**To:** brake design
**Subject:** kick-off, hydraulic disc brake caliper for a golf car

Our golf-car customer is moving from drums to discs, because the cars now carry more people down steeper paths. We need the right-hand caliper, 30,000 a year. It is a mid-priced product: cost matters more than the last gram, but a brake that binds or leaks will lose us the customer.

**What the vehicle gives us**
- Disc 180 mm in diameter and 6.35 mm thick, fixed to the hub. Its axial place scatters by ±1.5 mm.
- Two M8 bolts at 69.5 mm pitch. Their line passes 58.75 mm from the wheel axis. The lug faces lie 19.5 mm inboard of the disc's mid-plane.
- The caliper sits behind the axle. The line from the wheel axis through its middle rises 10° from horizontal.
- Hose with an M10 x 1.25 banjo bolt, arriving from inboard. DOT 3 or DOT 4 fluid, 10.3 MPa at most.

**Targets**
- At least 450 N m of braking torque at full pressure, reckoned with a friction of 0.4.
- No leak and no permanent set at full pressure.
- Stay within 135 mm of the wheel axis, 40 mm outboard and 95 mm inboard of the disc's mid-plane, at any wear, without the hose. Keep 1.5 mm clear of the disc's rim.
- At least 3 mm of usable lining on each pad.
- The wheel turns freely when the pedal is released.
- Pads changed with ordinary keys, without opening the hydraulics.
- All air bled on the vehicle through a 5 mm hose.
- Mass 1.0 kg at most.
- Life outdoors in mud, washing water and winter salt.

**Means**
We have a machine shop, a press shop and an assembly line with leak testing. Foundries, forges, cold headers, rubber and plastics moulders, sintering firms, heat treaters and platers are all within our usual supply.

---

Axes: y runs along the piston toward the wheel, from the milled back face; z points from the wheel axis to the bridge; x runs along the rim. The piston axis is x = z = 0.

### Clamp and drag

1. **One 31.75 mm bore.** The piston sits 78.5 mm from the wheel axis. 450 N m then needs 450 / (2 × 0.4 × 0.0785) = 7.2 kN of clamp. A 28.6 mm bore gives 6.6 kN at 10.3 MPa, which is too little. A 31.75 mm bore has 792 mm² and gives 8.16 kN, or 512 N m. Each pad is dragged with 0.4 × 8.16 = 3.26 kN.

2. **A floating body, with the cylinder inboard.** Pistons on both sides would need no slide. But 40 mm outboard, less half the disc and a 7.9 mm pad, leaves about 29 mm for floor, stroke, seal and wiper. It also doubles the bores and takes fluid across the bridge. One piston with fingers reaching over the disc needs only a 20 mm deep finger there.

### Keeping the drag out of the slide

3. **The pads hang on the bracket, not on the body.** If the body took the drag, 6.5 kN would pass through the joint that must slide easily. Here each pad hangs on two steel sleeves fixed to a flat bracket, and the body carries only the clamp. Cast abutments would also work, but need more metal and milled pad guides.

4. **Sleeves clamped by pins.** The plates' mid-planes lie 3.7 and 22.7 mm out from the bracket. If one sleeve takes all the drag, its foot sees 3.26 × (3.7 + 22.7) = 86 N m. A bare M10 pin would reach 86,000 / 66 = 1,300 MPa at its thread root and fail. A sleeve of 14 mm outside and 10.2 mm inside, pressed down by the pin, stays shut up to F × (14² + 10.2²) / (8 × 14). At 55 N m the pin gives about 55 / (0.16 × 0.010) = 34 kN, so the foot holds to 92 N m. With the disc 1.5 mm outboard the same case gives 3.26 × (5.2 + 24.2) = 96 N m, and the foot's edge would begin to lift. The sleeves normally share the drag, but a pin that bends at every stop may crack, and the pads hang on nothing else. So each pin must keep at least 96 / 2.68 = 36 kN. Its head is 9 mm high for that: the 4 mm under the socket then see 36,000 / (π × 10 × 4) = 290 MPa of shear, where a 7 mm head would leave 2 mm and 570 MPa, too close to yield. The 36 kN also take a higher torque and, as the edge of the foot then sees 2 × 36,000 / 72 = 1,000 MPa, a thicker sleeve. Its wider eyes would cut into the lugs, which have under 4 mm beside the fingers, so the pins must also stand further apart, with heads wide enough to hold the pads on; all this has to be worked out with the scatter of tightening and with the inner pad worn more than the outer.

5. **Bracket of 6.35 mm 42CrMo4, hardened to about 34 HRC.** The 96 N m twists an arm 23.5 mm wide: 96,000 / (0.28 × 23.5 × 6.35²) = 362 MPa of shear, about 630 MPa equivalent. Mild steel would yield; this steel yields near 950 MPa.

6. **One eye and one slanted slot in each pad plate.** Two round eyes would fight the pitch error. The slot is square to the line from its pin to the middle of the lining, so both sleeves share the drag. Friction in the slot upsets the shares, so each lug is sized for the whole 3.26 kN.

### A body that slides but does not rattle

7. **Rubber-bushed pins.** The pins run on inboard as 8 mm slides in greased EPDM boots, which also take up pitch error between casting and bracket. Steel in bored aluminium would need a closer pitch. The boots grip about 24 mm of pin with new pads and 20 mm after 3.8 mm of outer-pad wear.

8. **One spring for both pads.** A 0.46 mm stainless strip presses the plates down and bears up under the sleeves. It does not push on the body, so it does not tip it. Its hat stands in a window in the bridge.

### Sealing, release and wear

9. **A square seal that also retracts.** The 3 mm section is squeezed to 2.57 mm, or 14%, and fills about 83% of its groove. It bends into a 0.5 mm chamfer on the pad side and draws the piston back, so there is no return spring. The design clearance is 0.2 mm over both pads. A separate wiper keeps dirt out.

10. **Linings 4.5 mm thick, 3.8 mm usable.** With both worn, the piston stands 7.8 mm further out and its full diameter still runs 14 mm behind the seal groove. With new pads it can retreat 2 mm, and the inner pad has 2 mm to the bracket, for the disc's scatter.

11. **Sintered bronze linings.** The clamp presses about 1,100 mm² with 7.4 MPa, which is high for a resin-bonded lining. Bronze bonds to the copper-plated backing in the furnace.

### The bridge and its corners

12. **A356 in T6.** The clamp bends the bridge with about 8.16 kN × 27 mm = 220 N m. A hump up to z = 41.5 mm makes good the metal lost to the window. The pad gap has 4.76 mm corner radii. I estimate 155 MPa there, against a yield of at least 165 MPa in T6; as cast it would yield. A margin of 6% is too thin to rest on an estimate.

13. **Ports.** The hose seat is spot-faced 20.5 mm wide on the back. The bleed drilling meets the bore's edge at its highest point in the mounted position.

### Making 30,000 a year

- **Body:** gravity die cast, heat treated, blasted and machined. One flat parting passes through both ears. Ordinary pressure die castings tend to blister in T6 treatment. The gap between the fingers, about 34 mm wide, lets the boring tools and piston through.
- **Bracket:** blanked, pierced, tapped, edges rounded, hardened, electrocoated. The webs between holes and edges are about as wide as the plate is thick, or wider.
- **Pins and sleeves:** cold headed from 23MnB4 and hardened. The pins' slides and the sleeves' ends are ground, and both are zinc plated. Pin threads and grooves are rolled.
- **Piston:** turned from 6061-T6 bar and hard anodised.
- **Pad plates:** blanked from 42CrMo4 strip and copper plated. They harden by gas cooling from the bonding heat, because the porous lining would soak up a liquid quench.
- **Linings:** pressed and sintered with straight sides.
- **Rubber:** boots and wipers moulded; seals cut from cured tube, so no flash lies on the sealing band.
- **Spring:** blanked and formed on a multi-slide.
- **Bleeder:** turned from hexagon bar.
- **Shipping plug:** injection moulded.

The vehicle supplies the disc, hose, banjo bolt and mounting bolts.

### Order of assembly

1. Bond the linings to their plates, gas cool and temper.
2. Wash the body and fit the bleeder.
3. Wet the seal and wiper with brake fluid and fold them into their grooves. Pass the piston between the fingers and push it home. Leak test with air.
4. Pull the boots through the ears and grease them.
5. Set the spring's hat into the window from the pad gap.
6. Push in both pads against the spring, linings facing. Slide the sleeves through their eyes, over the spring's tongues.
7. Add the bracket and pass the pins through sleeves and bracket into the boots. Tighten to 55 N m with thread locker. Vent the boots and seat their lips.
8. Check free sliding and push in the shipping plug.

### Check against the brief

The pins' wider heads, new places and higher torque, the thicker sleeves and the wider eyes (point 4) are still missing from the model below and from assembly step 7. Release waits for them, and for the customer's answer on mass.

- **Torque:** met by calculation, 512 N m, or about 503 N m after 150 N of seal drag, against 450 N m. The friction is to be tested.
- **No leak or set at 10.3 MPa:** to be tested. The gap corners have little reserve: their stress, and their fatigue over repeated stops, have to be worked out before release, and the bridge made thicker if they fall short. The pin head, with 4 mm of its height under the socket, is to be proved in a tightening test. The foot of a sleeve is at its limit if that sleeve takes all the drag.
- **Disc scatter ±1.5 mm:** missed. The travel is enough, with 2 mm inboard and 3.6 mm outboard, but with the disc 1.5 mm outboard a sleeve that takes all the drag begins to lift at its foot at 55 N m. The new pins and sleeves have to cure this, and are then to be tested.
- **Mounting:** met, two 8.4 mm holes at 69.5 mm. Their line is 78.5 − 19.75 = 58.75 mm from the wheel axis, and the bracket meets the lugs 19.5 mm inboard of the disc's mid-plane.
- **Room:** met. About 121 mm from the wheel axis (135 allowed); 35 mm outboard with the body at its stop (40 allowed); 82 mm inboard with worn pads, bleeder included (95 allowed).
- **Rim clearance:** met, 2.2 mm at the pad spring, the nearest piece, where 1.5 mm is asked.
- **Usable lining:** met, 3.8 mm against 3 mm.
- **Free wheel:** to be tested; it rests on the seal's return.
- **Pad change:** met. Unbolt the caliper, push the piston home and take out both pins with an 8 mm key. They need fresh thread locker.
- **Hose and bleeding:** the thread and 5 mm nipple are met; bleeding is to be tested on the vehicle. The EPDM seal suits DOT 3 and DOT 4.
- **Heat on steep paths:** not shown. Bronze linings and an aluminium piston lead heat to the fluid. Its temperature on the longest descent has to be worked out from the customer's loads and slopes, then tested.
- **Mass:** missed, about 1.1 kg against 1.0 kg. The humped bridge, steel sleeves and sintered pads cost the difference. Bridge and sleeves have no strength to spare for it, and the new sleeves and wider pin heads (point 4) will add a little more, so the customer must say whether slightly over 1.1 kg will do.
- **Mud, water and salt:** to be tested.
- **Cost:** not costed; prices for 30,000 a year have to be gathered before release.

design.py (build123d, millimetres) builds the pieces and their assembly, and ends with product, the parts list, where each made piece names the folder of its shop programs.

FILE: design.py
"""Single-piston floating brake caliper, right hand.

Caliper frame: the piston's axis is y, with y = 0 on the milled back face and +y toward the wheel; +z points to the bridge.
"""
from math import atan, cos, degrees, pi, radians, sin, sqrt, tan

from build123d import *


# The vehicle's disc
BAR, FRICTION, SEAL_DRAG = 103, 0.4, 150
DISC_R, DISC_T, DISC_Z = 90, 6.35, -78.5  # radius, thickness and centre
PAD_GAP = DISC_T + 0.2  # with running clearance

# Guide pins, ears and boots
PIN_X, PIN_Z = 42.5, 18.75  # the casting parts at PIN_Z
SLIDE_D, SLIDE_L, LIP_SEAT_D, LIP_SEAT_W = 8, 43.5, 7, 2  # with a groove for the lip of the boot
PIN_THREAD, PIN_PITCH, THREAD_SPARE = 10, 1, 1.5  # M10 x 1, running on past both faces of the bracket
HEAD_D, HEAD_H, HEAD_ROOT, SOCKET_AF, SOCKET_DEPTH = 18, 9, 0.4, 8, 5  # for an ISO 2936 key
SLEEVE_D, SLEEVE_BORE, SLEEVE_L = 14, 10.2, 28  # it runs on 3.6 past a new outer pad
EAR_R, EAR_FRONT, EAR_ROUND = 14.25, 12, 1.5
EAR_BORE, EAR_SEAT, EAR_BACK, EAR_SPOT_D = 12, 36, 37.5, 20.5
BEAD_D, CAP_D, CAP_TIP_D, CAP_H, CAP_DISH, BEAD_SUNK = 14, 11.5, 9.5, 6.5, 1.2, 0.8
BEAD_T, BOOT_FLANGE_T, BOOT_GRIP, BOOT_ROOM, LIP_D, LIP_W, LIP_GRIP = 2.5, 1.2, 0.1, 4, 11, 1.8, 0.3
FLUTES, FLUTE_D = 4, 1.6  # along the bush: they hold grease and vent the cap
FOLDS, FOLD_D, FOLD_BORE, FOLD_WALL, FOLD_GAP = 2, 17, 9, 0.8, 1.1  # the bellows close by 4 and open by 9

# Bracket
BRACKET_Y, BRACKET_T, BRACKET_X, BRACKET_FOOT, BRACKET_ROUND = 49, 6.35, 55.5, -33.5, 2
LEFT_R, RIGHT_R, HOLLOW_X, HOLLOW_H = 16, 6, 22, 2.5  # corners and hollow of its foot
MOUNT_D, MOUNT_X, MOUNT_Z, MOUNT_CHAMFER = 8.4, 34.75, -19.75, 0.8  # for M8 bolts, ISO 273 fine
ARM_X, ARM_TOP, NOTCH_R = 32, 30, 23.75

# Pads and their spring
PLATE_T, PLATE_FOOT, PLATE_TOP, CREST_X, CREST_R = 3.42, -13.5, 13, 14, 15
PLATE_X, LUG_X, LUG_TOP, NOTCH_Z = 57, 31.5, 32, 3.8  # the notch clears the round root of the fingers
EYE_D, SLOT_L, KEY_D, KEY_H, KEY_XS = SLEEVE_D + 0.4, 1.5, 8, 2, (-7.5, 7.5)
SLOT_ANGLE = 90 + degrees(atan(PIN_Z / PIN_X))  # square to the line from the pin to the middle of the lining
LINING_T, LINING_X, LINING_FOOT = 4.5, 27, -12  # 3.8 of it is usable
PAD_PLAY = 2  # between bracket and inner pad, for the scatter of the disc's place
SPRING_T, SPRING_R, SPRING_LEG, SPRING_TOP, SPRING_SLOPE, SPRING_TIP = 0.46, 1.9, 4.5, 24, 8, 46  # the hat has 0.8 a side for the scatter of the cast window
SPRING_WAIST, SPRING_REACH, SPRING_BAR, TONGUE_X, TONGUE_W, TONGUE_PLAY = 11.5, 16.5, (11, 16), 30, 5, 0.8
HAT_REACH = 6.8  # toward the piston, where the corners of the window stop it

# Places along the piston's axis
BRACKET_BACK = BRACKET_Y + BRACKET_T
INNER_PAD = BRACKET_BACK + PAD_PLAY
FINGER_FACE = INNER_PAD + 2 * (PLATE_T + LINING_T) + PAD_GAP
SPARE = BRACKET_BACK + SLEEVE_L - FINGER_FACE  # from a new outer pad to the heads of the pins

# Cylinder, piston and rings
BORE, BORE_FLOOR, MOUTH = 31.75, 19, 55
PISTON_D, PISTON_BORE, PISTON_FLOOR = BORE - 0.09, 25, 5.5  # anodising takes up 0.04 of the play
PIP_D, PIP_H = 12, 0.5  # keeps the piston off the feed and bleed holes
PISTON_HOME = PAD_PLAY  # from its place with new pads back to the floor
PISTON_L = INNER_PAD - BORE_FLOOR - PISTON_HOME
SEAL_Y, SEAL_GROOVE_D, SEAL_GROOVE_W, SEAL_T, ROLL_BACK = MOUTH - 5.5, 36.8, 4.2, 3, 0.5  # SEAL_Y is the flank on the pad side
WIPER_Y, WIPER_GROOVE_D, WIPER_GROOVE_W, WIPER_T, WIPER_W = MOUTH - 1.5, 35.2, 2.2, 2.15, 1.6

# Casting
DRAFT, BACK_DRAFT, FINGER_DRAFT, STOCK = 2, 4, 10, 1.5
ROUND, BLEND, ROOT = 2, 2.5, 3.5
HOUSING_R, CROWN, CROWN_R, FLAT_TOP, STEP_Y = 22, 37, 15.5, 23, 6
VEE = [(0, -16, 8), (11.5, -4.5, 15), (19.5, -1, 5), (25, 20)]  # right half of the raised boss: x, z, radius
WEB_Y, WEB_LOW, WEB_HIGH, WING_Y, WING_HALF, HAUNCH_X = 15, 11.5, 22.5, 22, 14, 28
EJECTOR_D, EJECTOR_X, EJECTOR_Y, EJECTOR_H, SEAM = 10, 34, 30, 1, 0.3
CROWN_PAD_D, CROWN_PAD_H, CROWN_PAD = 6.5, 0.7, (7, 19)
VENT_RIBS, VENT_X, VENT_PITCH, VENT_L = 8, 13, 0.8, 6
BRIDGE_X, BRIDGE_Y, SHOULDER, GAP_R, GAP_ROUND = 30, 30, 31, DISC_R + 6.5, 4.76
HUMP_W, HUMP_L, HUMP_FOOT, HUMP_TOP, HUMP_SLOPE = 44, 46, 28, 41.5, 25  # stiffens the bridge round its window
LENGTH, FINGER_TIP, ARCH_R = FINGER_FACE + 20, -14, 17  # the arch lets the boring tools through
WINDOW_W, WINDOW_L, WINDOW_Y = 12.25, 17.25, FINGER_FACE - PLATE_T - TONGUE_PLAY - TONGUE_W / 2  # holds the pad spring

# Back face
INLET_Z, SPOT_D, SPOT_DEPTH = 11.7, 20.5, 0.8
INLET_THREAD, INLET_PITCH, INLET_TAPPED, INLET_DRILL, INLET_DRILLED = 10, 1.25, 14.5, 8.8, 16.5  # for an M10 x 1.25 banjo bolt
LEAD_D, LEAD_DEPTH, FEED_D = 10.2, 2.4, 5.5
MARK_D, MARK_Z, MARK_XS = 3.6, 19, (-17.5, -12.5)
BLEED_X, BLEED_Z, BLEED_SINK = -14.8, 2.7, 7.5  # the top of the bore, as the caliper is mounted
BLEED_THREAD, BLEED_PITCH, BLEED_TAPPED, BLEED_DRILL, BLEED_DRILLED, BLEED_HOLE = 6.35, 25.4 / 28, 12, 5.5, 14.5, 2  # 1/4-28 UNF
POINT = tan(radians(31))  # depth of a 118 degree drill point for each mm of radius

# Bleeder screw and plug
BLEED_AF, HEX_FROM, HEX_TO, NECK_D, NIPPLE_D, NIPPLE_TOP, NIPPLE_BORE = 6.35, 1, 4.2, 4.8, 6, 9.5, 2.5  # the nipple takes a 5 mm hose
TIP_D, STEM_D, THREAD_END, THREAD_TOP, RELIEF_D = 1.2, 4.8, -10.5, -1, 5.1
CROSS_D, CROSS_Z, NIPPLE_DRILLED = 1.5, -12.5, -13.3
PLUG_D, PLUG_H, PLUG_RIM, PLUG_BORE = 14.3, 4.5, 1.2, 6.5
PLUG_SHANK_D, PLUG_NOSE_D, PLUG_L, PLUG_TIGHT = 9.3, 8.5, 7, 0.25

TILT = 27


def lean(z, angle=DRAFT):
    """How far a drafted face has fallen back from the parting at height z."""
    return abs(z - PIN_Z) * tan(radians(angle))


def both_sides(half):
    """Corners of a symmetric outline, from those of its right half."""
    return half + [(-u, *rest) for u, *rest in reversed(half) if u]


def outline(corners):
    """A face through corners (u, v) or (u, v, radius)."""
    with BuildSketch() as sketch:
        Polygon(*[corner[:2] for corner in corners], align=None)
        for u, v, *radius in corners:
            if radius:
                fillet(sketch.vertices().sort_by_distance((u, v, 0))[0], radius[0])
    return sketch.sketch


def across(y):
    """The plane across the piston at y; it looks toward the back face."""
    return Plane.XZ.offset(-y)


def bored(corners, x=0, z=0):
    """The room of a round hole through corners (radius, y), about an axis parallel to the piston."""
    with BuildPart() as part:
        with BuildSketch(Plane(origin=(x, 0, z))):
            add(outline(corners))
        revolve(axis=Axis((x, 0, z), (0, 1, 0)))
    return part.part


def cone(d, depth, small_d):
    """Corners of a drill's point, from diameter d at that depth down to a smaller hole."""
    return [(d / 2, depth), (small_d / 2, depth + (d - small_d) / 2 * POINT)]


def side_view():
    """The housing seen from the side: drafted back with its V-shaped boss, sloping crown, tapering fingers."""
    back, low, high, knuckle = lean(0, BACK_DRAFT), -HOUSING_R - 3, CROWN + 2, SHOULDER - 6
    with BuildPart() as part:
        with BuildSketch(Plane.YZ):
            add(outline([(-back, PIN_Z, 10), (lean(low, BACK_DRAFT) - back, low), (LENGTH - lean(low, FINGER_DRAFT), low), (LENGTH, PIN_Z, 20),
                         (LENGTH - lean(knuckle), knuckle, 8), (LENGTH - 16, high), (high - FLAT_TOP, high), (-1.1, FLAT_TOP - 1.1, BLEND)]))
        extrude(amount=BRIDGE_X + 5, both=True)
        with BuildSketch(Plane((0, STEP_Y, 0), x_dir=(1, 0, 0), z_dir=(0, -cos(radians(DRAFT)), -sin(radians(DRAFT))))):
            add(outline(both_sides([*VEE, (40, 20), (40, -30)])))
        extrude(amount=10, mode=Mode.SUBTRACT)
        step = part.edges().filter_by(lambda e: abs(e.center().X) < BRIDGE_X and e.center().Y < EAR_FRONT and abs(e.center().Z) < 15)
        fillet(step.filter_by(lambda e: e.bounding_box().size.Y < 2), BLEND)
    return part.part


def housing():
    """Cylinder, bridge and fingers: three outlines in a row, trimmed to the side view."""
    side = HOUSING_R + lean(0, 1)
    barrel = outline(both_sides([(side - lean(-HOUSING_R, 1), -HOUSING_R, HOUSING_R - 0.5), (side, PIN_Z, 30), (side - lean(CROWN, 1), CROWN, CROWN_R)]))
    with BuildSketch() as shouldered:
        add(outline(both_sides([(BRIDGE_X - lean(FINGER_TIP), FINGER_TIP, 5), (BRIDGE_X, PIN_Z, 20), (BRIDGE_X - lean(SHOULDER), SHOULDER, 4)])))
        add(barrel)
        fillet(shouldered.vertices().filter_by(lambda v: abs(v.Y - SHOULDER) < 0.01 and abs(v.X) < side), ROOT)
    with BuildSketch() as bridge:
        add(shouldered.sketch)
        with Locations((0, DISC_Z)):
            Circle(GAP_R - STOCK - 0.5, mode=Mode.SUBTRACT)
        add(barrel)
        fillet(bridge.vertices().filter_by_position(Axis.Y, 5, PIN_Z - 3), 3)
    with BuildSketch() as fingers:
        add(shouldered.sketch)
        add(outline(both_sides([(ARCH_R + 0.6, -HOUSING_R - 1), (ARCH_R - 0.6, ARCH_R, ARCH_R - 0.2)])), mode=Mode.SUBTRACT)
        fillet(fingers.vertices().filter_by(lambda v: abs(v.Y - FINGER_TIP) < 0.01 and abs(v.X) < ARCH_R + 1), ROOT)
    with BuildPart() as part:
        for face, start, end in ((barrel, -5, BRIDGE_Y), (bridge.sketch, BRIDGE_Y, MOUTH + 5), (fingers.sketch, MOUTH + 5, LENGTH + 5)):
            with BuildSketch(across(end)):
                add(face)
            extrude(amount=end - start)
        add(side_view(), mode=Mode.INTERSECT)
        walls = part.faces().filter_by(lambda f: abs(f.normal_at().Y) < 1e-6)
        fillet(walls.edges().filter_by(lambda e: e.bounding_box().max.Y < WING_Y or e.bounding_box().min.Y > FINGER_FACE - 5), ROUND)
    return part.part


def wing():
    """The left ear and the ribbed beam that ties it to the cylinder."""
    low, high = PIN_Z - WING_HALF, PIN_Z + WING_HALF
    under, over, buried = -12, PIN_Z + 20, -16
    with BuildPart() as drafted:  # front and back of the ear
        with BuildSketch(Plane.YZ):
            add(outline([(EAR_FRONT, PIN_Z, 20), (EAR_FRONT + lean(under), under), (EAR_BACK - lean(under), under),
                         (EAR_BACK, PIN_Z, 20), (EAR_BACK - lean(over), over), (EAR_FRONT + lean(over), over)]))
        extrude(amount=PIN_X + 20, both=True)
    with BuildPart() as part:
        with BuildSketch(Plane.YZ):
            add(outline([(WEB_Y, PIN_Z, 20), (WEB_Y + lean(WEB_LOW), WEB_LOW, ROUND), (WING_Y, WEB_LOW, ROOT), (WING_Y + lean(under), under), (MOUTH, under),
                         (MOUTH, high), (WING_Y + lean(high), high, BLEND), (WING_Y, WEB_HIGH, ROOT), (WEB_Y + lean(WEB_HIGH), WEB_HIGH, ROUND)]))
        extrude(amount=-PIN_X)
        with BuildSketch(across(MOUTH)):  # the underside sweeps down into the cylinder
            add(outline([(-PIN_X, over), (-PIN_X, low), (-HAUNCH_X, low, 6), (buried, -9), (buried, over)]))
        extrude(amount=MOUTH, mode=Mode.INTERSECT)
        fillet(part.edges().filter_by(lambda e: e.center().Y < WING_Y + 2 and e.center().Z < low + 0.1 and e.bounding_box().size.X > 1), BLEND)
        with BuildSketch(across(MOUTH)):
            with Locations((-PIN_X, PIN_Z)):
                Circle(EAR_R)
        extrude(amount=MOUTH)
        fillet(part.edges(Select.NEW).filter_by(lambda e: e.center().Y < MOUTH - 1), BLEND)
        add(drafted.part, mode=Mode.INTERSECT)
        fillet(part.edges(Select.NEW).filter_by(lambda e: e.center().X < buried - 0.1), EAR_ROUND)
    return part.part


def casting():
    """The body as it leaves the mould: its left half, mirrored."""
    inner, outer, slope = GAP_R / 2, GAP_R - STOCK, GAP_R / 2 * tan(radians(DRAFT))
    with BuildPart() as part:
        add(housing())
        add(bored([(inner, MOUTH + STOCK), (outer, MOUTH + STOCK + slope, ROUND), (outer, FINGER_FACE - STOCK - slope, ROUND), (inner, FINGER_FACE - STOCK)],
                  z=DISC_Z), mode=Mode.SUBTRACT)  # gap for the pads
        add(wing())
        fillet(part.edges(Select.NEW), BLEND)
        with BuildSketch(Plane.XY.offset(PIN_Z)):  # ejector pads above and below the wing
            with Locations((-EJECTOR_X, EJECTOR_Y)):
                Circle(EJECTOR_D / 2 + lean(PIN_Z + WING_HALF))
        extrude(amount=WING_HALF + EJECTOR_H, both=True, taper=DRAFT)
        with BuildSketch(Plane.XY.offset(PIN_Z)):  # parting line on ear and web
            left, right, front, web = -PIN_X - EAR_R - SEAM, -PIN_X + EAR_R + SEAM, EAR_FRONT - SEAM, WEB_Y - SEAM
            add(outline([(left, EAR_BACK - EAR_ROUND), (left, front, EAR_ROUND + SEAM), (right, front, EAR_ROUND + SEAM), (right + 0.5, web, 1.4), (0, web), (0, EAR_BACK - EAR_ROUND)]))
        extrude(amount=SEAM, both=True)
        for x in (VENT_X + n * VENT_PITCH for n in range(VENT_RIBS)):  # comb of vent ribs behind the slope of the crown
            z = CROWN - CROWN_R + sqrt(CROWN_R ** 2 - (x - HOUSING_R + CROWN_R) ** 2)
            with Locations((-x, z - FLAT_TOP + 0.5, z + SEAM)):
                Box(VENT_PITCH / 2, VENT_L, 2, align=(Align.CENTER, Align.MIN, Align.MAX))
        split(bisect_by=Plane.YZ, keep=Keep.BOTTOM)
        mirror(about=Plane.YZ)
        with BuildSketch(Plane.XY.offset(CROWN + CROWN_PAD_H)):  # ejector pad on the crown
            with Locations(CROWN_PAD):
                Circle(CROWN_PAD_D / 2)
        extrude(amount=-3, taper=-DRAFT)
        with BuildSketch(Plane.XY.offset(HUMP_FOOT)):  # hump on the bridge
            with Locations((0, WINDOW_Y - 2)):
                RectangleRounded(HUMP_W, HUMP_L, 12)
        extrude(amount=HUMP_TOP - HUMP_FOOT, taper=HUMP_SLOPE)
        fillet(part.edges(Select.NEW) + part.edges().group_by(Axis.Z)[-1], BLEND)
        with BuildSketch(Plane.XY.offset(HUMP_TOP)):  # window
            with Locations((0, WINDOW_Y)):
                RectangleRounded(WINDOW_W, WINDOW_L, 3)
        extrude(amount=-SHOULDER, taper=DRAFT, mode=Mode.SUBTRACT)
    return part.part


def make_body():
    r, seal, wiper, through = BORE / 2, SEAL_GROOVE_D / 2, WIPER_GROOVE_D / 2, BORE_FLOOR + 1
    pad_gap = [(0, MOUTH), (GAP_R, MOUTH, GAP_ROUND), (GAP_R, FINGER_FACE, GAP_ROUND), (0, FINGER_FACE)]  # the clamp force pulls on both corners
    cylinder = [(0, BORE_FLOOR), (r, BORE_FLOOR),  # with two grooves; the seal bends into the chamfer and draws the piston back
                (r, SEAL_Y - SEAL_GROOVE_W), (seal, SEAL_Y - SEAL_GROOVE_W), (seal, SEAL_Y), (r + ROLL_BACK, SEAL_Y), (r, SEAL_Y + ROLL_BACK),
                (r, WIPER_Y - WIPER_GROOVE_W), (wiper, WIPER_Y - WIPER_GROOVE_W), (wiper, WIPER_Y), (r, WIPER_Y), (r, MOUTH + GAP_ROUND), (0, MOUTH + GAP_ROUND)]
    inlet = [(0, -1), (SPOT_D / 2, -1), (SPOT_D / 2, SPOT_DEPTH), (LEAD_D / 2, SPOT_DEPTH), (LEAD_D / 2, LEAD_DEPTH), (INLET_THREAD / 2, LEAD_DEPTH),
             (INLET_THREAD / 2, INLET_TAPPED), (INLET_DRILL / 2, INLET_TAPPED), *cone(INLET_DRILL, INLET_DRILLED, FEED_D), (FEED_D / 2, through), (0, through)]
    bleed_port = [(0, -1), (BLEED_SINK / 2, -1), *cone(BLEED_SINK, 0, BLEED_THREAD), (BLEED_THREAD / 2, BLEED_TAPPED), (BLEED_DRILL / 2, BLEED_TAPPED),
                  *cone(BLEED_DRILL, BLEED_DRILLED, BLEED_HOLE), *cone(BLEED_HOLE, through, 0)]
    mark = [(0, -1), (MARK_D / 2, -1), *cone(MARK_D, 0, 0)]
    boot_seat = [(0, 0), (BEAD_D / 2, 0), (BEAD_D / 2, EAR_FRONT + BEAD_T), (EAR_BORE / 2, EAR_FRONT + BEAD_T), (EAR_BORE / 2, EAR_SEAT),
                 (EAR_SPOT_D / 2, EAR_SEAT), (EAR_SPOT_D / 2, MOUTH), (0, MOUTH)]
    with BuildPart() as part:
        add(casting())
        split(bisect_by=across(0), keep=Keep.BOTTOM)  # milled back face
        add(bored(pad_gap, z=DISC_Z), mode=Mode.SUBTRACT)
        add(bored(cylinder), mode=Mode.SUBTRACT)
        add(bored(inlet, z=INLET_Z), mode=Mode.SUBTRACT)
        add(bored(bleed_port, BLEED_X, BLEED_Z), mode=Mode.SUBTRACT)
        add([bored(mark, x, MARK_Z) for x in MARK_XS], mode=Mode.SUBTRACT)
        add([bored(boot_seat, x, PIN_Z) for x in (-PIN_X, PIN_X)], mode=Mode.SUBTRACT)
    return part.part


BRACKET_CORNERS = [(-BRACKET_X, BRACKET_FOOT, LEFT_R), (-HOLLOW_X, BRACKET_FOOT, 60), (0, BRACKET_FOOT + HOLLOW_H, 80), (HOLLOW_X, BRACKET_FOOT, 60),
                   (BRACKET_X, BRACKET_FOOT, RIGHT_R),
                   *both_sides([(BRACKET_X, ARM_TOP, 11), (ARM_X, ARM_TOP, 10), (ARM_X, 8, 10), (NOTCH_R, 1.5, 3.5), (NOTCH_R, -NOTCH_R, NOTCH_R - 0.5)])]


def make_bracket():
    """The drag of the pads twists its arms, so it is hardened and tempered."""
    with BuildPart() as part:
        with BuildSketch():
            add(outline(BRACKET_CORNERS))
        extrude(amount=BRACKET_T)
        fillet(part.edges().group_by(Axis.Z)[-1], BRACKET_ROUND)
        with Locations((-MOUNT_X, MOUNT_Z, BRACKET_T), (MOUNT_X, MOUNT_Z, BRACKET_T)):
            CounterSinkHole(MOUNT_D / 2, MOUNT_D / 2 + MOUNT_CHAMFER, counter_sink_angle=90)
        with Locations((-PIN_X, PIN_Z), (PIN_X, PIN_Z)):
            Hole(PIN_THREAD / 2)  # tapped for the guide pins
    return part.part


PIN_BLANK_R, THREAD_FOOT = (PIN_THREAD - 0.65 * PIN_PITCH) / 2, -BRACKET_T - THREAD_SPARE
LIP_SEAT_TOP, PIN_TOP = THREAD_FOOT - 1, SLEEVE_L + HEAD_H
PIN_SHANK = [(PIN_BLANK_R, THREAD_SPARE + 0.5), (PIN_THREAD / 2, THREAD_SPARE + 1.5)]
PIN_HEAD = [(PIN_THREAD / 2, SLEEVE_L, HEAD_ROOT), (HEAD_D / 2, SLEEVE_L), (HEAD_D / 2, PIN_TOP - 0.8), (HEAD_D / 2 - 0.8, PIN_TOP), (0, PIN_TOP)]

def make_guide_pin():
    """Tightened to 55 N m with thread locker, it clamps its sleeve to the bracket at z = 0; its head keeps the pads on and its long end slides in the boot"""
    r, seat, groove = SLIDE_D / 2, LIP_SEAT_D / 2, LIP_SEAT_TOP - LIP_SEAT_W
    slide = [(0, -SLIDE_L), (r - 0.5, -SLIDE_L), (r, 1 - SLIDE_L), (r, groove), (seat, groove), (seat, LIP_SEAT_TOP), (r, LIP_SEAT_TOP)]
    thread = [(PIN_BLANK_R, THREAD_FOOT), (PIN_THREAD / 2, THREAD_FOOT), (PIN_THREAD / 2, THREAD_SPARE), (PIN_BLANK_R, THREAD_SPARE)]
    with BuildPart() as part:
        with BuildSketch(Plane.XZ):
            add(outline([*slide, *thread, *PIN_SHANK, *PIN_HEAD]))
        revolve(axis=Axis.Z)
        with BuildSketch(Plane.XY.offset(PIN_TOP)):
            RegularPolygon(SOCKET_AF / 2, 6, major_radius=False)
        extrude(amount=-SOCKET_DEPTH, mode=Mode.SUBTRACT)
    return part.part

def make_pin_sleeve():
    """The pads slide on it"""
    with BuildPart() as part:
        Cylinder(SLEEVE_D / 2, SLEEVE_L, align=(Align.CENTER, Align.CENTER, Align.MIN))
        with Locations((0, 0, SLEEVE_L)):
            CounterSinkHole(SLEEVE_BORE / 2, SLEEVE_BORE / 2 + HEAD_ROOT, counter_sink_angle=90)
    return part.part


BOOT_SEAT, GRIP_R, FREE_R, GRIP_TOP = EAR_FRONT - EAR_SEAT, SLIDE_D / 2 - BOOT_GRIP, SLIDE_D / 2 + 0.1, -0.5
BUSH_END, FOLD_PITCH, LIP_R = BOOT_SEAT - BOOT_FLANGE_T, 2 * (FOLD_WALL + FOLD_GAP), LIP_SEAT_D / 2 - LIP_GRIP
LIP_TOP = BUSH_END - FOLDS * FOLD_PITCH


def boot_room():
    """The hollow of the boot: cap, fluted bush, bellows and lip"""
    root, crest, tight = FOLD_BORE / 2, FOLD_D / 2 - FOLD_WALL, 0.5
    folds = [corner for z in (BUSH_END - n * FOLD_PITCH - FOLD_GAP - FOLD_WALL for n in range(FOLDS)) for corner in
             ((root, z, tight + FOLD_WALL), (crest, z, tight), (crest, z - FOLD_GAP, tight), (root, z - FOLD_GAP, tight + FOLD_WALL))]
    bush = [(0, BOOT_ROOM), (FREE_R, BOOT_ROOM, 1), (FREE_R, 0), (GRIP_R, GRIP_TOP), (GRIP_R, BUSH_END), (root, BUSH_END)]
    with BuildPart() as part:
        with BuildSketch(Plane.XZ):
            add(outline([*bush, *folds[:-1], (FREE_R, LIP_TOP + FOLD_WALL), (LIP_R, LIP_TOP - 0.2), (LIP_R, LIP_TOP - LIP_W), (0, LIP_TOP - LIP_W)]))
        revolve(axis=Axis.Z)
        with BuildSketch():
            with PolarLocations(root - FLUTE_D / 2 - 0.05, FLUTES, start_angle=45):
                Circle(FLUTE_D / 2)
        extrude(amount=BUSH_END)
    return part.part


def make_pin_boot():
    """Dished cap, greased bush and bellows in one; its lip sits in the groove of the pin; z = 0 is the face of the ear."""
    bead, root, crest, tight = BEAD_D / 2 - 0.1, FOLD_BORE / 2 + FOLD_WALL, FOLD_D / 2, 0.5
    cap = [(0, CAP_H - CAP_DISH), (1.8, CAP_H - CAP_DISH, 6), (CAP_TIP_D / 2, CAP_H + 0.5, 0.6), (CAP_D / 2, -BEAD_SUNK), (bead, -BEAD_SUNK, 0.6), (bead, -BEAD_T)]
    bush = [(EAR_BORE / 2, -BEAD_T), (EAR_BORE / 2, BOOT_SEAT), (crest, BOOT_SEAT), (crest, BUSH_END, tight)]
    folds = [corner for z in (BUSH_END - n * FOLD_PITCH for n in range(FOLDS)) for corner in
             ((root, z, tight), (root, z - FOLD_GAP, tight), (crest, z - FOLD_GAP, tight + FOLD_WALL), (crest, z - FOLD_PITCH, tight + FOLD_WALL))]
    lip = [(LIP_D / 2, LIP_TOP), (LIP_D / 2, LIP_TOP - LIP_W, tight), (0, LIP_TOP - LIP_W)]
    with BuildPart() as part:
        with BuildSketch(Plane.XZ):
            add(outline([*cap, *bush, *folds, *lip]))
        revolve(axis=Axis.Z)
        add(boot_room(), mode=Mode.SUBTRACT)
    return part.part


PISTON_SKIRT = [(PISTON_D / 2 - 0.5, PISTON_L), (PISTON_D / 2, PISTON_L - 0.5), (PISTON_D / 2, PIP_H + 1.6), (PISTON_D / 2 - 0.6, PIP_H)]


def make_piston():
    """A cup, closed toward the fluid at z = 0, with a lead-in for the seal"""
    with BuildPart() as part:
        with BuildSketch(Plane.XZ):
            add(outline([(0, 0), (0, PISTON_L), *PISTON_SKIRT, (PIP_D / 2, PIP_H), (PIP_D / 2, 0)]))
        revolve(axis=Axis.Z)
        with Locations((0, 0, PISTON_L)):
            Hole(PISTON_BORE / 2, PISTON_L - PISTON_FLOOR)
    return part.part


def make_piston_seal():
    """A ring of square section, drawn free: the piston squeezes it by a seventh"""
    with BuildPart() as part:
        with BuildSketch():
            Circle(SEAL_GROOVE_D / 2)
            Circle(SEAL_GROOVE_D / 2 - SEAL_T, mode=Mode.SUBTRACT)
        extrude(amount=SEAL_T)
    return part.part


def make_wiper_ring():
    """Two lips with a grease groove between them, drawn free"""
    heel, lip = WIPER_GROOVE_D / 2, WIPER_GROOVE_D / 2 - WIPER_T
    with BuildPart() as part:
        with BuildSketch(Plane.XZ):
            add(outline([(heel, 0), (heel, WIPER_W), (lip, WIPER_W), (lip, WIPER_W - 0.4), (lip + 0.5, WIPER_W / 2), (lip, 0.4), (lip, 0)]))
        revolve(axis=Axis.Z)
    return part.part


PLATE_CORNERS = both_sides([(27.5, PLATE_FOOT, 8), (PLATE_X, 0, 15), (PLATE_X, LUG_TOP, 13), (LUG_X, LUG_TOP, 10), (LUG_X, NOTCH_Z, 5), (CREST_X, PLATE_TOP, CREST_R)])


def make_pad_plate():
    """It hangs on the sleeves by an eye and a slanted slot, which takes up their pitch; one lug may get all the drag, so it is hardened; the lining lies on z = PLATE_T"""
    with BuildPart() as part:
        with BuildSketch():
            add(outline(PLATE_CORNERS))
            with Locations((PIN_X, PIN_Z)):
                SlotCenterToCenter(SLOT_L, EYE_D, rotation=SLOT_ANGLE, mode=Mode.SUBTRACT)
        extrude(amount=PLATE_T)
        with Locations((-PIN_X, PIN_Z)):
            Hole(EYE_D / 2)
        with Locations([(x, 0) for x in KEY_XS]):
            Hole(KEY_D / 2)
    return part.part


LINING_CORNERS, PEG_D = both_sides([(LINING_X - 3, LINING_FOOT, 5), (LINING_X, 6, 5), (0, 15.5, 68)]), KEY_D - 0.2


def make_lining():
    """Sintered friction bronze (with iron, graphite and silica), bonded to the copper on its plate in the furnace, and keyed into two holes"""
    with BuildPart() as part:
        with BuildSketch(Plane.XY.offset(PLATE_T)):
            add(outline(LINING_CORNERS))
        extrude(amount=LINING_T)
        with BuildSketch(Plane.XY.offset(PLATE_T)):
            with Locations([(x, 0) for x in KEY_XS]):
                Circle(PEG_D / 2)
        extrude(amount=-KEY_H)
    return part.part


FALL, TONGUE_Z = radians(SPRING_SLOPE), PIN_Z - SLEEVE_D / 2 - SPRING_T  # the feet lie on the crests of the plates, the tongues under the sleeves
FLANK = atan((PLATE_TOP - NOTCH_Z) / (LUG_X - CREST_X))
KNEE_X = CREST_X + CREST_R * (tan(FALL / 2) - tan(FLANK / 2)) + (PLATE_TOP - TONGUE_Z) / tan(FALL)
HEEL_Z = TONGUE_Z + (KNEE_X - SPRING_LEG + SPRING_T) * tan(FALL)
SPRING_PLAN = [(SPRING_BAR[0], -HAT_REACH, 1), (SPRING_BAR[0], -SPRING_REACH, 1), (SPRING_BAR[1], -SPRING_REACH, 1), (TONGUE_X, -TONGUE_W / 2, 5),
               (SPRING_TIP, -TONGUE_W / 2, 1), (SPRING_TIP, TONGUE_W / 2, 1), (TONGUE_X, TONGUE_W / 2, 5), (SPRING_BAR[1], SPRING_WAIST / 2, 5)]


def make_pad_spring():
    """Drawn fitted: its tongues bear under the sleeves, always between the two plates, so that it presses both pads and does not tip the body; its hat stands in the window"""
    t, r = SPRING_T, SPRING_R
    under = [(SPRING_LEG - t, SPRING_TOP - t, r), (SPRING_LEG - t, HEEL_Z, r + t), (KNEE_X, TONGUE_Z, r + t), (SPRING_TIP, TONGUE_Z)]
    over = [(SPRING_TIP, TONGUE_Z + t), (KNEE_X + t * tan(FALL / 2), TONGUE_Z + t, r), (SPRING_LEG, HEEL_Z + t * tan(pi / 4 - FALL / 2), r), (SPRING_LEG, SPRING_TOP, r + t)]
    with BuildPart() as part:
        with BuildSketch(Plane.XZ):
            add(outline(both_sides(under + over)))
        extrude(amount=SPRING_REACH, both=True)
        with BuildSketch():
            add(outline(both_sides(SPRING_PLAN)))
        extrude(amount=SPRING_TOP, mode=Mode.INTERSECT)
    return part.part


SEAT_EDGE = -cone(BLEED_DRILL, BLEED_DRILLED, BLEED_HOLE)[1][1]
SEAT_Z, TIP_Z = SEAT_EDGE + (STEM_D - BLEED_HOLE) / 2, SEAT_EDGE - (BLEED_HOLE - TIP_D) / 2
STEM = [(STEM_D / 2, SEAT_Z), (STEM_D / 2, THREAD_END), (BLEED_THREAD / 2, THREAD_END + 0.8), (BLEED_THREAD / 2, THREAD_TOP)]
NIPPLE = [(BLEED_AF / 2 + 0.7, HEX_TO - 0.5), (NIPPLE_D / 2, HEX_TO), (NECK_D / 2, HEX_TO), (NECK_D / 2, 5.8), (NIPPLE_D / 2, 6.6), (NIPPLE_D / 2, 7.4), (2.2, NIPPLE_TOP)]


def make_bleeder_screw():
    """z = 0 is the back face of the body; 3 N m shuts its 90 degree cone on the inner edge of the flatter seat."""
    relief = [(RELIEF_D / 2, THREAD_TOP), (RELIEF_D / 2, HEX_FROM), (NIPPLE[0][0], HEX_FROM)]
    passage = [(0, NIPPLE_DRILLED - NIPPLE_BORE / 2 * POINT), (NIPPLE_BORE / 2, NIPPLE_DRILLED), (NIPPLE_BORE / 2, NIPPLE_TOP - 0.2), (NIPPLE_BORE / 2 + 0.2, NIPPLE_TOP)]
    with BuildPart() as part:
        with BuildSketch(Plane.XY.offset(TIP_Z)):
            RegularPolygon(BLEED_AF / 2, 6, major_radius=False)
        extrude(amount=NIPPLE_TOP - TIP_Z)
        with BuildSketch(Plane.XZ):
            add(outline([(0, TIP_Z), (TIP_D / 2, TIP_Z), *STEM, *relief, *NIPPLE, *reversed(passage)]))
        revolve(axis=Axis.Z, mode=Mode.INTERSECT)
        with Locations(Plane.XZ * Pos(0, CROSS_Z)):
            Hole(CROSS_D / 2)
    return part.part


def make_shipping_plug():
    """A hollow funnel; z = 0 lies on the spot face, and its neck is tight in the inlet, whose thread bites into its shank."""
    neck, rim, bore = (LEAD_D + PLUG_TIGHT) / 2, PLUG_D / 2, PLUG_BORE / 2
    shank = [(0, -PLUG_L), (PLUG_NOSE_D / 2, -PLUG_L), (PLUG_SHANK_D / 2, -2), (neck, -1.2), (neck, 0, 0.3), (neck + 0.8, 0)]
    funnel = [(rim, PLUG_H - PLUG_RIM), (rim - 0.05, PLUG_H, 0.4), (rim - 0.9, PLUG_H), (rim - 1.1, PLUG_H - 0.8, 0.6), (bore + 1, 1.2, 3), (bore, -0.5, 3)]
    with BuildPart() as part:
        with BuildSketch(Plane.XZ):
            add(outline([*shank, *funnel, (bore - 0.2, PLUG_RIM - PLUG_L, 0.6), (0, PLUG_RIM - PLUG_L)]))
        revolve(axis=Axis.Z)
    return part.part


POSE = Rot(-TILT, 0, 0) * Pos(0, -BRACKET_BACK, -BRACKET_FOOT)


def inward(x, y, z):
    """Places a piece with its z toward the back face."""
    return POSE * Pos(x, y, z) * Rot(90, 0, 0)


def outward(x, y, z):
    """Places a piece with its z toward the wheel."""
    return inward(x, y, z) * Rot(0, 180, 0)


def spot(x, y, z):
    return list((POSE * Pos(x, y, z)).position)


def way(x, y, z):
    return list((Rot(-TILT, 0, 0) * Pos(x, y, z)).position)


def thread(male, d, pitch, start, end):
    return {"male": male, "d": d, "pitch": pitch, "from": start, "to": end}


if __name__ == "__main__":
    pin, sleeve, boot, plate, lining = make_guide_pin(), make_pin_sleeve(), make_pin_boot(), make_pad_plate(), make_lining()
    assembly = Compound(children=[
        inward(0, BRACKET_BACK, 0) * make_bracket(),  # Bracket-1
        *[outward(x, BRACKET_BACK, PIN_Z) * pin for x in (-PIN_X, PIN_X)],  # Guide pin
        *[outward(x, BRACKET_BACK, PIN_Z) * sleeve for x in (-PIN_X, PIN_X)],  # Pin sleeve
        POSE * make_body(),  # Body-1
        *[inward(x, EAR_FRONT, PIN_Z) * boot for x in (-PIN_X, PIN_X)],  # Pin boot
        outward(0, BORE_FLOOR + PISTON_HOME, 0) * make_piston(),  # Piston-1
        inward(0, SEAL_Y, 0) * make_piston_seal(),  # Piston seal-1
        inward(0, WIPER_Y, 0) * make_wiper_ring(),  # Wiper ring-1
        outward(0, INNER_PAD, 0) * plate,  # Pad plate-1
        outward(0, INNER_PAD, 0) * lining,  # Lining-1
        inward(0, FINGER_FACE, 0) * plate,  # Pad plate-2
        inward(0, FINGER_FACE, 0) * lining,  # Lining-2
        POSE * Pos(0, WINDOW_Y, 0) * make_pad_spring(),  # Pad spring-1
        inward(BLEED_X, 0, BLEED_Z) * Rot(0, 0, 30) * make_bleeder_screw(),  # Bleeder screw-1
        inward(0, SPOT_DEPTH, INLET_Z) * make_shipping_plug(),  # Shipping plug-1
    ])

    OUT, IN, DOWN = way(0, 1, 0), way(0, -1, 0), way(0, 0, -1)
    CLAMP = round(BAR / 10 * pi * BORE ** 2 / 4)  # newtons on the piston
    FLOAT = PAD_GAP + PAD_PLAY  # with no disc the linings meet, and both pads go on to the bracket
    product = {
        "name": "Floating brake caliper",
        "yearly": 30000,
        "part_of": "golf car",
        "stands": False,
        "mounted": ["Bracket-1"],
        "pieces": {
            "Bracket": {"folder": "bracket", "material": "alloy steel 42CrMo4", "finish": "black paint",
                        "threads": [thread(False, PIN_THREAD, PIN_PITCH, [x, PIN_Z, 0], [x, PIN_Z, BRACKET_T]) for x in (-PIN_X, PIN_X)]},
            "Guide pin": {"folder": "guide_pin", "material": "bolt steel 23MnB4", "finish": "zinc steel",
                          "threads": [thread(True, PIN_THREAD, PIN_PITCH, [0, 0, THREAD_FOOT], [0, 0, THREAD_SPARE])]},
            "Pin sleeve": {"folder": "pin_sleeve", "material": "bolt steel 23MnB4", "finish": "zinc steel"},
            "Body": {"folder": "body", "material": "aluminium A356", "finish": "#77777a blasted aluminium",
                     "threads": [thread(False, BLEED_THREAD, BLEED_PITCH, [BLEED_X, 0, BLEED_Z], [BLEED_X, BLEED_TAPPED, BLEED_Z]),
                                 thread(False, INLET_THREAD, INLET_PITCH, [0, LEAD_DEPTH, INLET_Z], [0, INLET_TAPPED, INLET_Z])]},
            "Pin boot": {"folder": "pin_boot", "material": "rubber EPDM", "finish": "black rubber"},
            "Piston": {"folder": "piston", "material": "aluminium 6061-T6", "finish": "dark grey anodised aluminium"},
            "Piston seal": {"folder": "piston_seal", "material": "rubber EPDM", "finish": "black rubber"},
            "Wiper ring": {"folder": "wiper_ring", "material": "rubber EPDM", "finish": "black rubber"},
            "Pad plate": {"folder": "pad_plate", "material": "alloy steel 42CrMo4", "finish": "copper"},
            "Lining": {"folder": "lining", "material": "sintered bronze", "finish": "bronze"},
            "Pad spring": {"folder": "pad_spring", "material": "stainless spring steel 301", "finish": "stainless steel", "flexible": True},
            "Bleeder screw": {"folder": "bleeder_screw", "material": "free-cutting steel 11SMnPb30", "finish": "zinc steel",
                              "threads": [thread(True, BLEED_THREAD, BLEED_PITCH, [0, 0, THREAD_END], [0, 0, THREAD_TOP])]},
            "Shipping plug": {"folder": "shipping_plug", "material": "LDPE", "finish": "#d0101c plastic"},
        },
        "bodies": {
            "bracket": ["Bracket-1", "Guide pin-1", "Guide pin-2", "Pin sleeve-1", "Pin sleeve-2"],
            "body": ["Body-1", "Pin boot-1", "Pin boot-2", "Piston seal-1", "Wiper ring-1", "Pad spring-1", "Shipping plug-1"],
            "piston": ["Piston-1"],
            "inner pad": ["Pad plate-1", "Lining-1"],
            "outer pad": ["Pad plate-2", "Lining-2"],
            "bleeder": ["Bleeder screw-1"],
        },
        "joins": [["Lining-1", "Pad plate-1", "braze"], ["Lining-2", "Pad plate-2", "braze"], ["Shipping plug-1", "Body-1", "press"]],
        "bends": [["Pad spring-1", "Pad plate-1"], ["Pad spring-1", "Pad plate-2"],
                  *([f"Pin boot-{n}", other] for n in (1, 2) for other in (f"Guide pin-{n}", "Bracket-1"))],  # the bellows fold
        "joints": [  # the ranges hold for new linings and no disc; worn ones let the piston go 7.8 out, still 17 behind its seal
            {"name": "float", "type": "slide", "on": "bracket", "moves": "body", "at": spot(PIN_X, EAR_SEAT, PIN_Z), "axis": IN,
             "range": [-SPARE, FLOAT], "after": {"stroke": -PISTON_HOME}, "holds_by": ["Pin boot-2", "Guide pin-2"]},
            {"name": "stroke", "type": "slide", "on": "body", "moves": "piston", "at": spot(0, SEAL_Y, 0), "axis": OUT,
             "range": [-PISTON_HOME, PAD_GAP], "holds_by": ["Piston seal-1", "Piston-1"]},
            {"name": "inner pad", "type": "slide", "on": "bracket", "moves": "inner pad", "at": spot(PIN_X, INNER_PAD, PIN_Z), "axis": OUT,
             "range": [-PAD_PLAY, PAD_GAP], "after": {"stroke": -PISTON_HOME}, "holds_by": ["Pad spring-1", "Pad plate-1"]},
            {"name": "outer pad", "type": "slide", "on": "body", "moves": "outer pad", "at": spot(PIN_X, FINGER_FACE, PIN_Z), "axis": IN,
             "range": [0, TONGUE_PLAY], "holds_by": ["Pad spring-1", "Pad plate-2"]},
            {"name": "bleed", "type": "screw", "on": "body", "moves": "bleeder", "at": spot(BLEED_X, 0, BLEED_Z), "axis": IN,
             "pitch": BLEED_PITCH, "range": [0, 12 * 360], "comes_out": True},
        ],
        "stops": [  # float and stroke end the other way where the inner pad, which they push, meets its stops
            {"joint": "float", "at": -SPARE, "between": ["Pad plate-2", "Guide pin-1"]},
            {"joint": "stroke", "at": -PISTON_HOME, "between": ["Piston-1", "Body-1"]},
            {"joint": "inner pad", "at": -PAD_PLAY, "between": ["Pad plate-1", "Bracket-1"]},
            {"joint": "inner pad", "at": PAD_GAP, "between": ["Lining-1", "Lining-2"]},
            {"joint": "outer pad", "at": 0, "between": ["Pad plate-2", "Body-1"]},
            {"joint": "outer pad", "at": TONGUE_PLAY, "between": ["Pad plate-2", "Pad spring-1"]},
            {"joint": "bleed", "at": 0, "between": ["Bleeder screw-1", "Body-1"]},
        ],
        "followers": [{"joint": "inner pad", "between": ["Pad plate-1", "Piston-1"], "pushed": True},
                      {"joint": "inner pad", "between": ["Lining-1", "Lining-2"], "pushed": True}],
        "order": [
            {"group": "inner pad", "steps": [{"put": ["Pad plate-1"]}, {"put": ["Lining-1"], "from": OUT, "travel": 10}]},
            {"group": "outer pad", "steps": [{"put": ["Pad plate-2"]}, {"put": ["Lining-2"], "from": IN, "travel": 10}]},
            {"put": ["Body-1"]},
            {"put": ["Bleeder screw-1"], "from": IN, "travel": 20},
            {"put": ["Piston seal-1"], "from": OUT, "travel": 55},
            {"put": ["Wiper ring-1"], "from": OUT, "travel": 50},
            {"put": ["Piston-1"], "from": OUT, "travel": 75},
            {"put": ["Pin boot-1", "Pin boot-2"], "from": OUT, "travel": 45},
            {"put": ["Pad spring-1"], "from": DOWN, "travel": 50},
            {"put": ["@inner pad"], "from": DOWN, "travel": 60},
            {"put": ["@outer pad"], "from": DOWN, "travel": 60},
            {"put": ["Pin sleeve-1", "Pin sleeve-2"], "from": OUT, "travel": 50},
            {"put": ["Bracket-1"], "from": DOWN, "travel": 60},
            {"put": ["Guide pin-1", "Guide pin-2"], "from": OUT, "travel": 90},
            {"put": ["Shipping plug-1"], "from": IN, "travel": 15},
        ],
        "show": [
            {"move": {"stroke": PAD_GAP / 2}, "seconds": 1.3},
            {"move": {"stroke": PAD_GAP, "float": PAD_GAP / 2}, "seconds": 1.3},
            {"move": {"bleed": 180}, "seconds": 1},
            {"move": {"bleed": 0}, "seconds": 1},
            {"move": {"stroke": 0, "float": 0}, "seconds": 1.4},
        ],

        "spec": {
            "grams": 850,
            "mates": [["Body-1", "M10x1.25"], ["Bracket-1", f"holes {2 * MOUNT_X:g}"]],
            "work": [{"drive": "stroke", "by": "fluid", "out": "inner pad", "travel": PAD_GAP, "newtons": CLAMP - SEAL_DRAG, "rated": CLAMP}],
            "loads": [{"in": "Body-1", "bar": BAR}, {"joint": "stroke", "newtons": CLAMP}, *({"on": f"Lining-{n}", "newtons": FRICTION * CLAMP, "way": [1, 0, 0]} for n in (1, 2))],
            "flows": [{"of": "brake fluid", "bar": BAR, "in": spot(0, INLET_TAPPED - 1, INLET_Z), "out": spot(BLEED_X, 2 - NIPPLE_TOP, BLEED_Z),
                       "open": {"bleed": 360}, "shut": {"bleed": 0}, "bore": 1.5}],
        },
    }
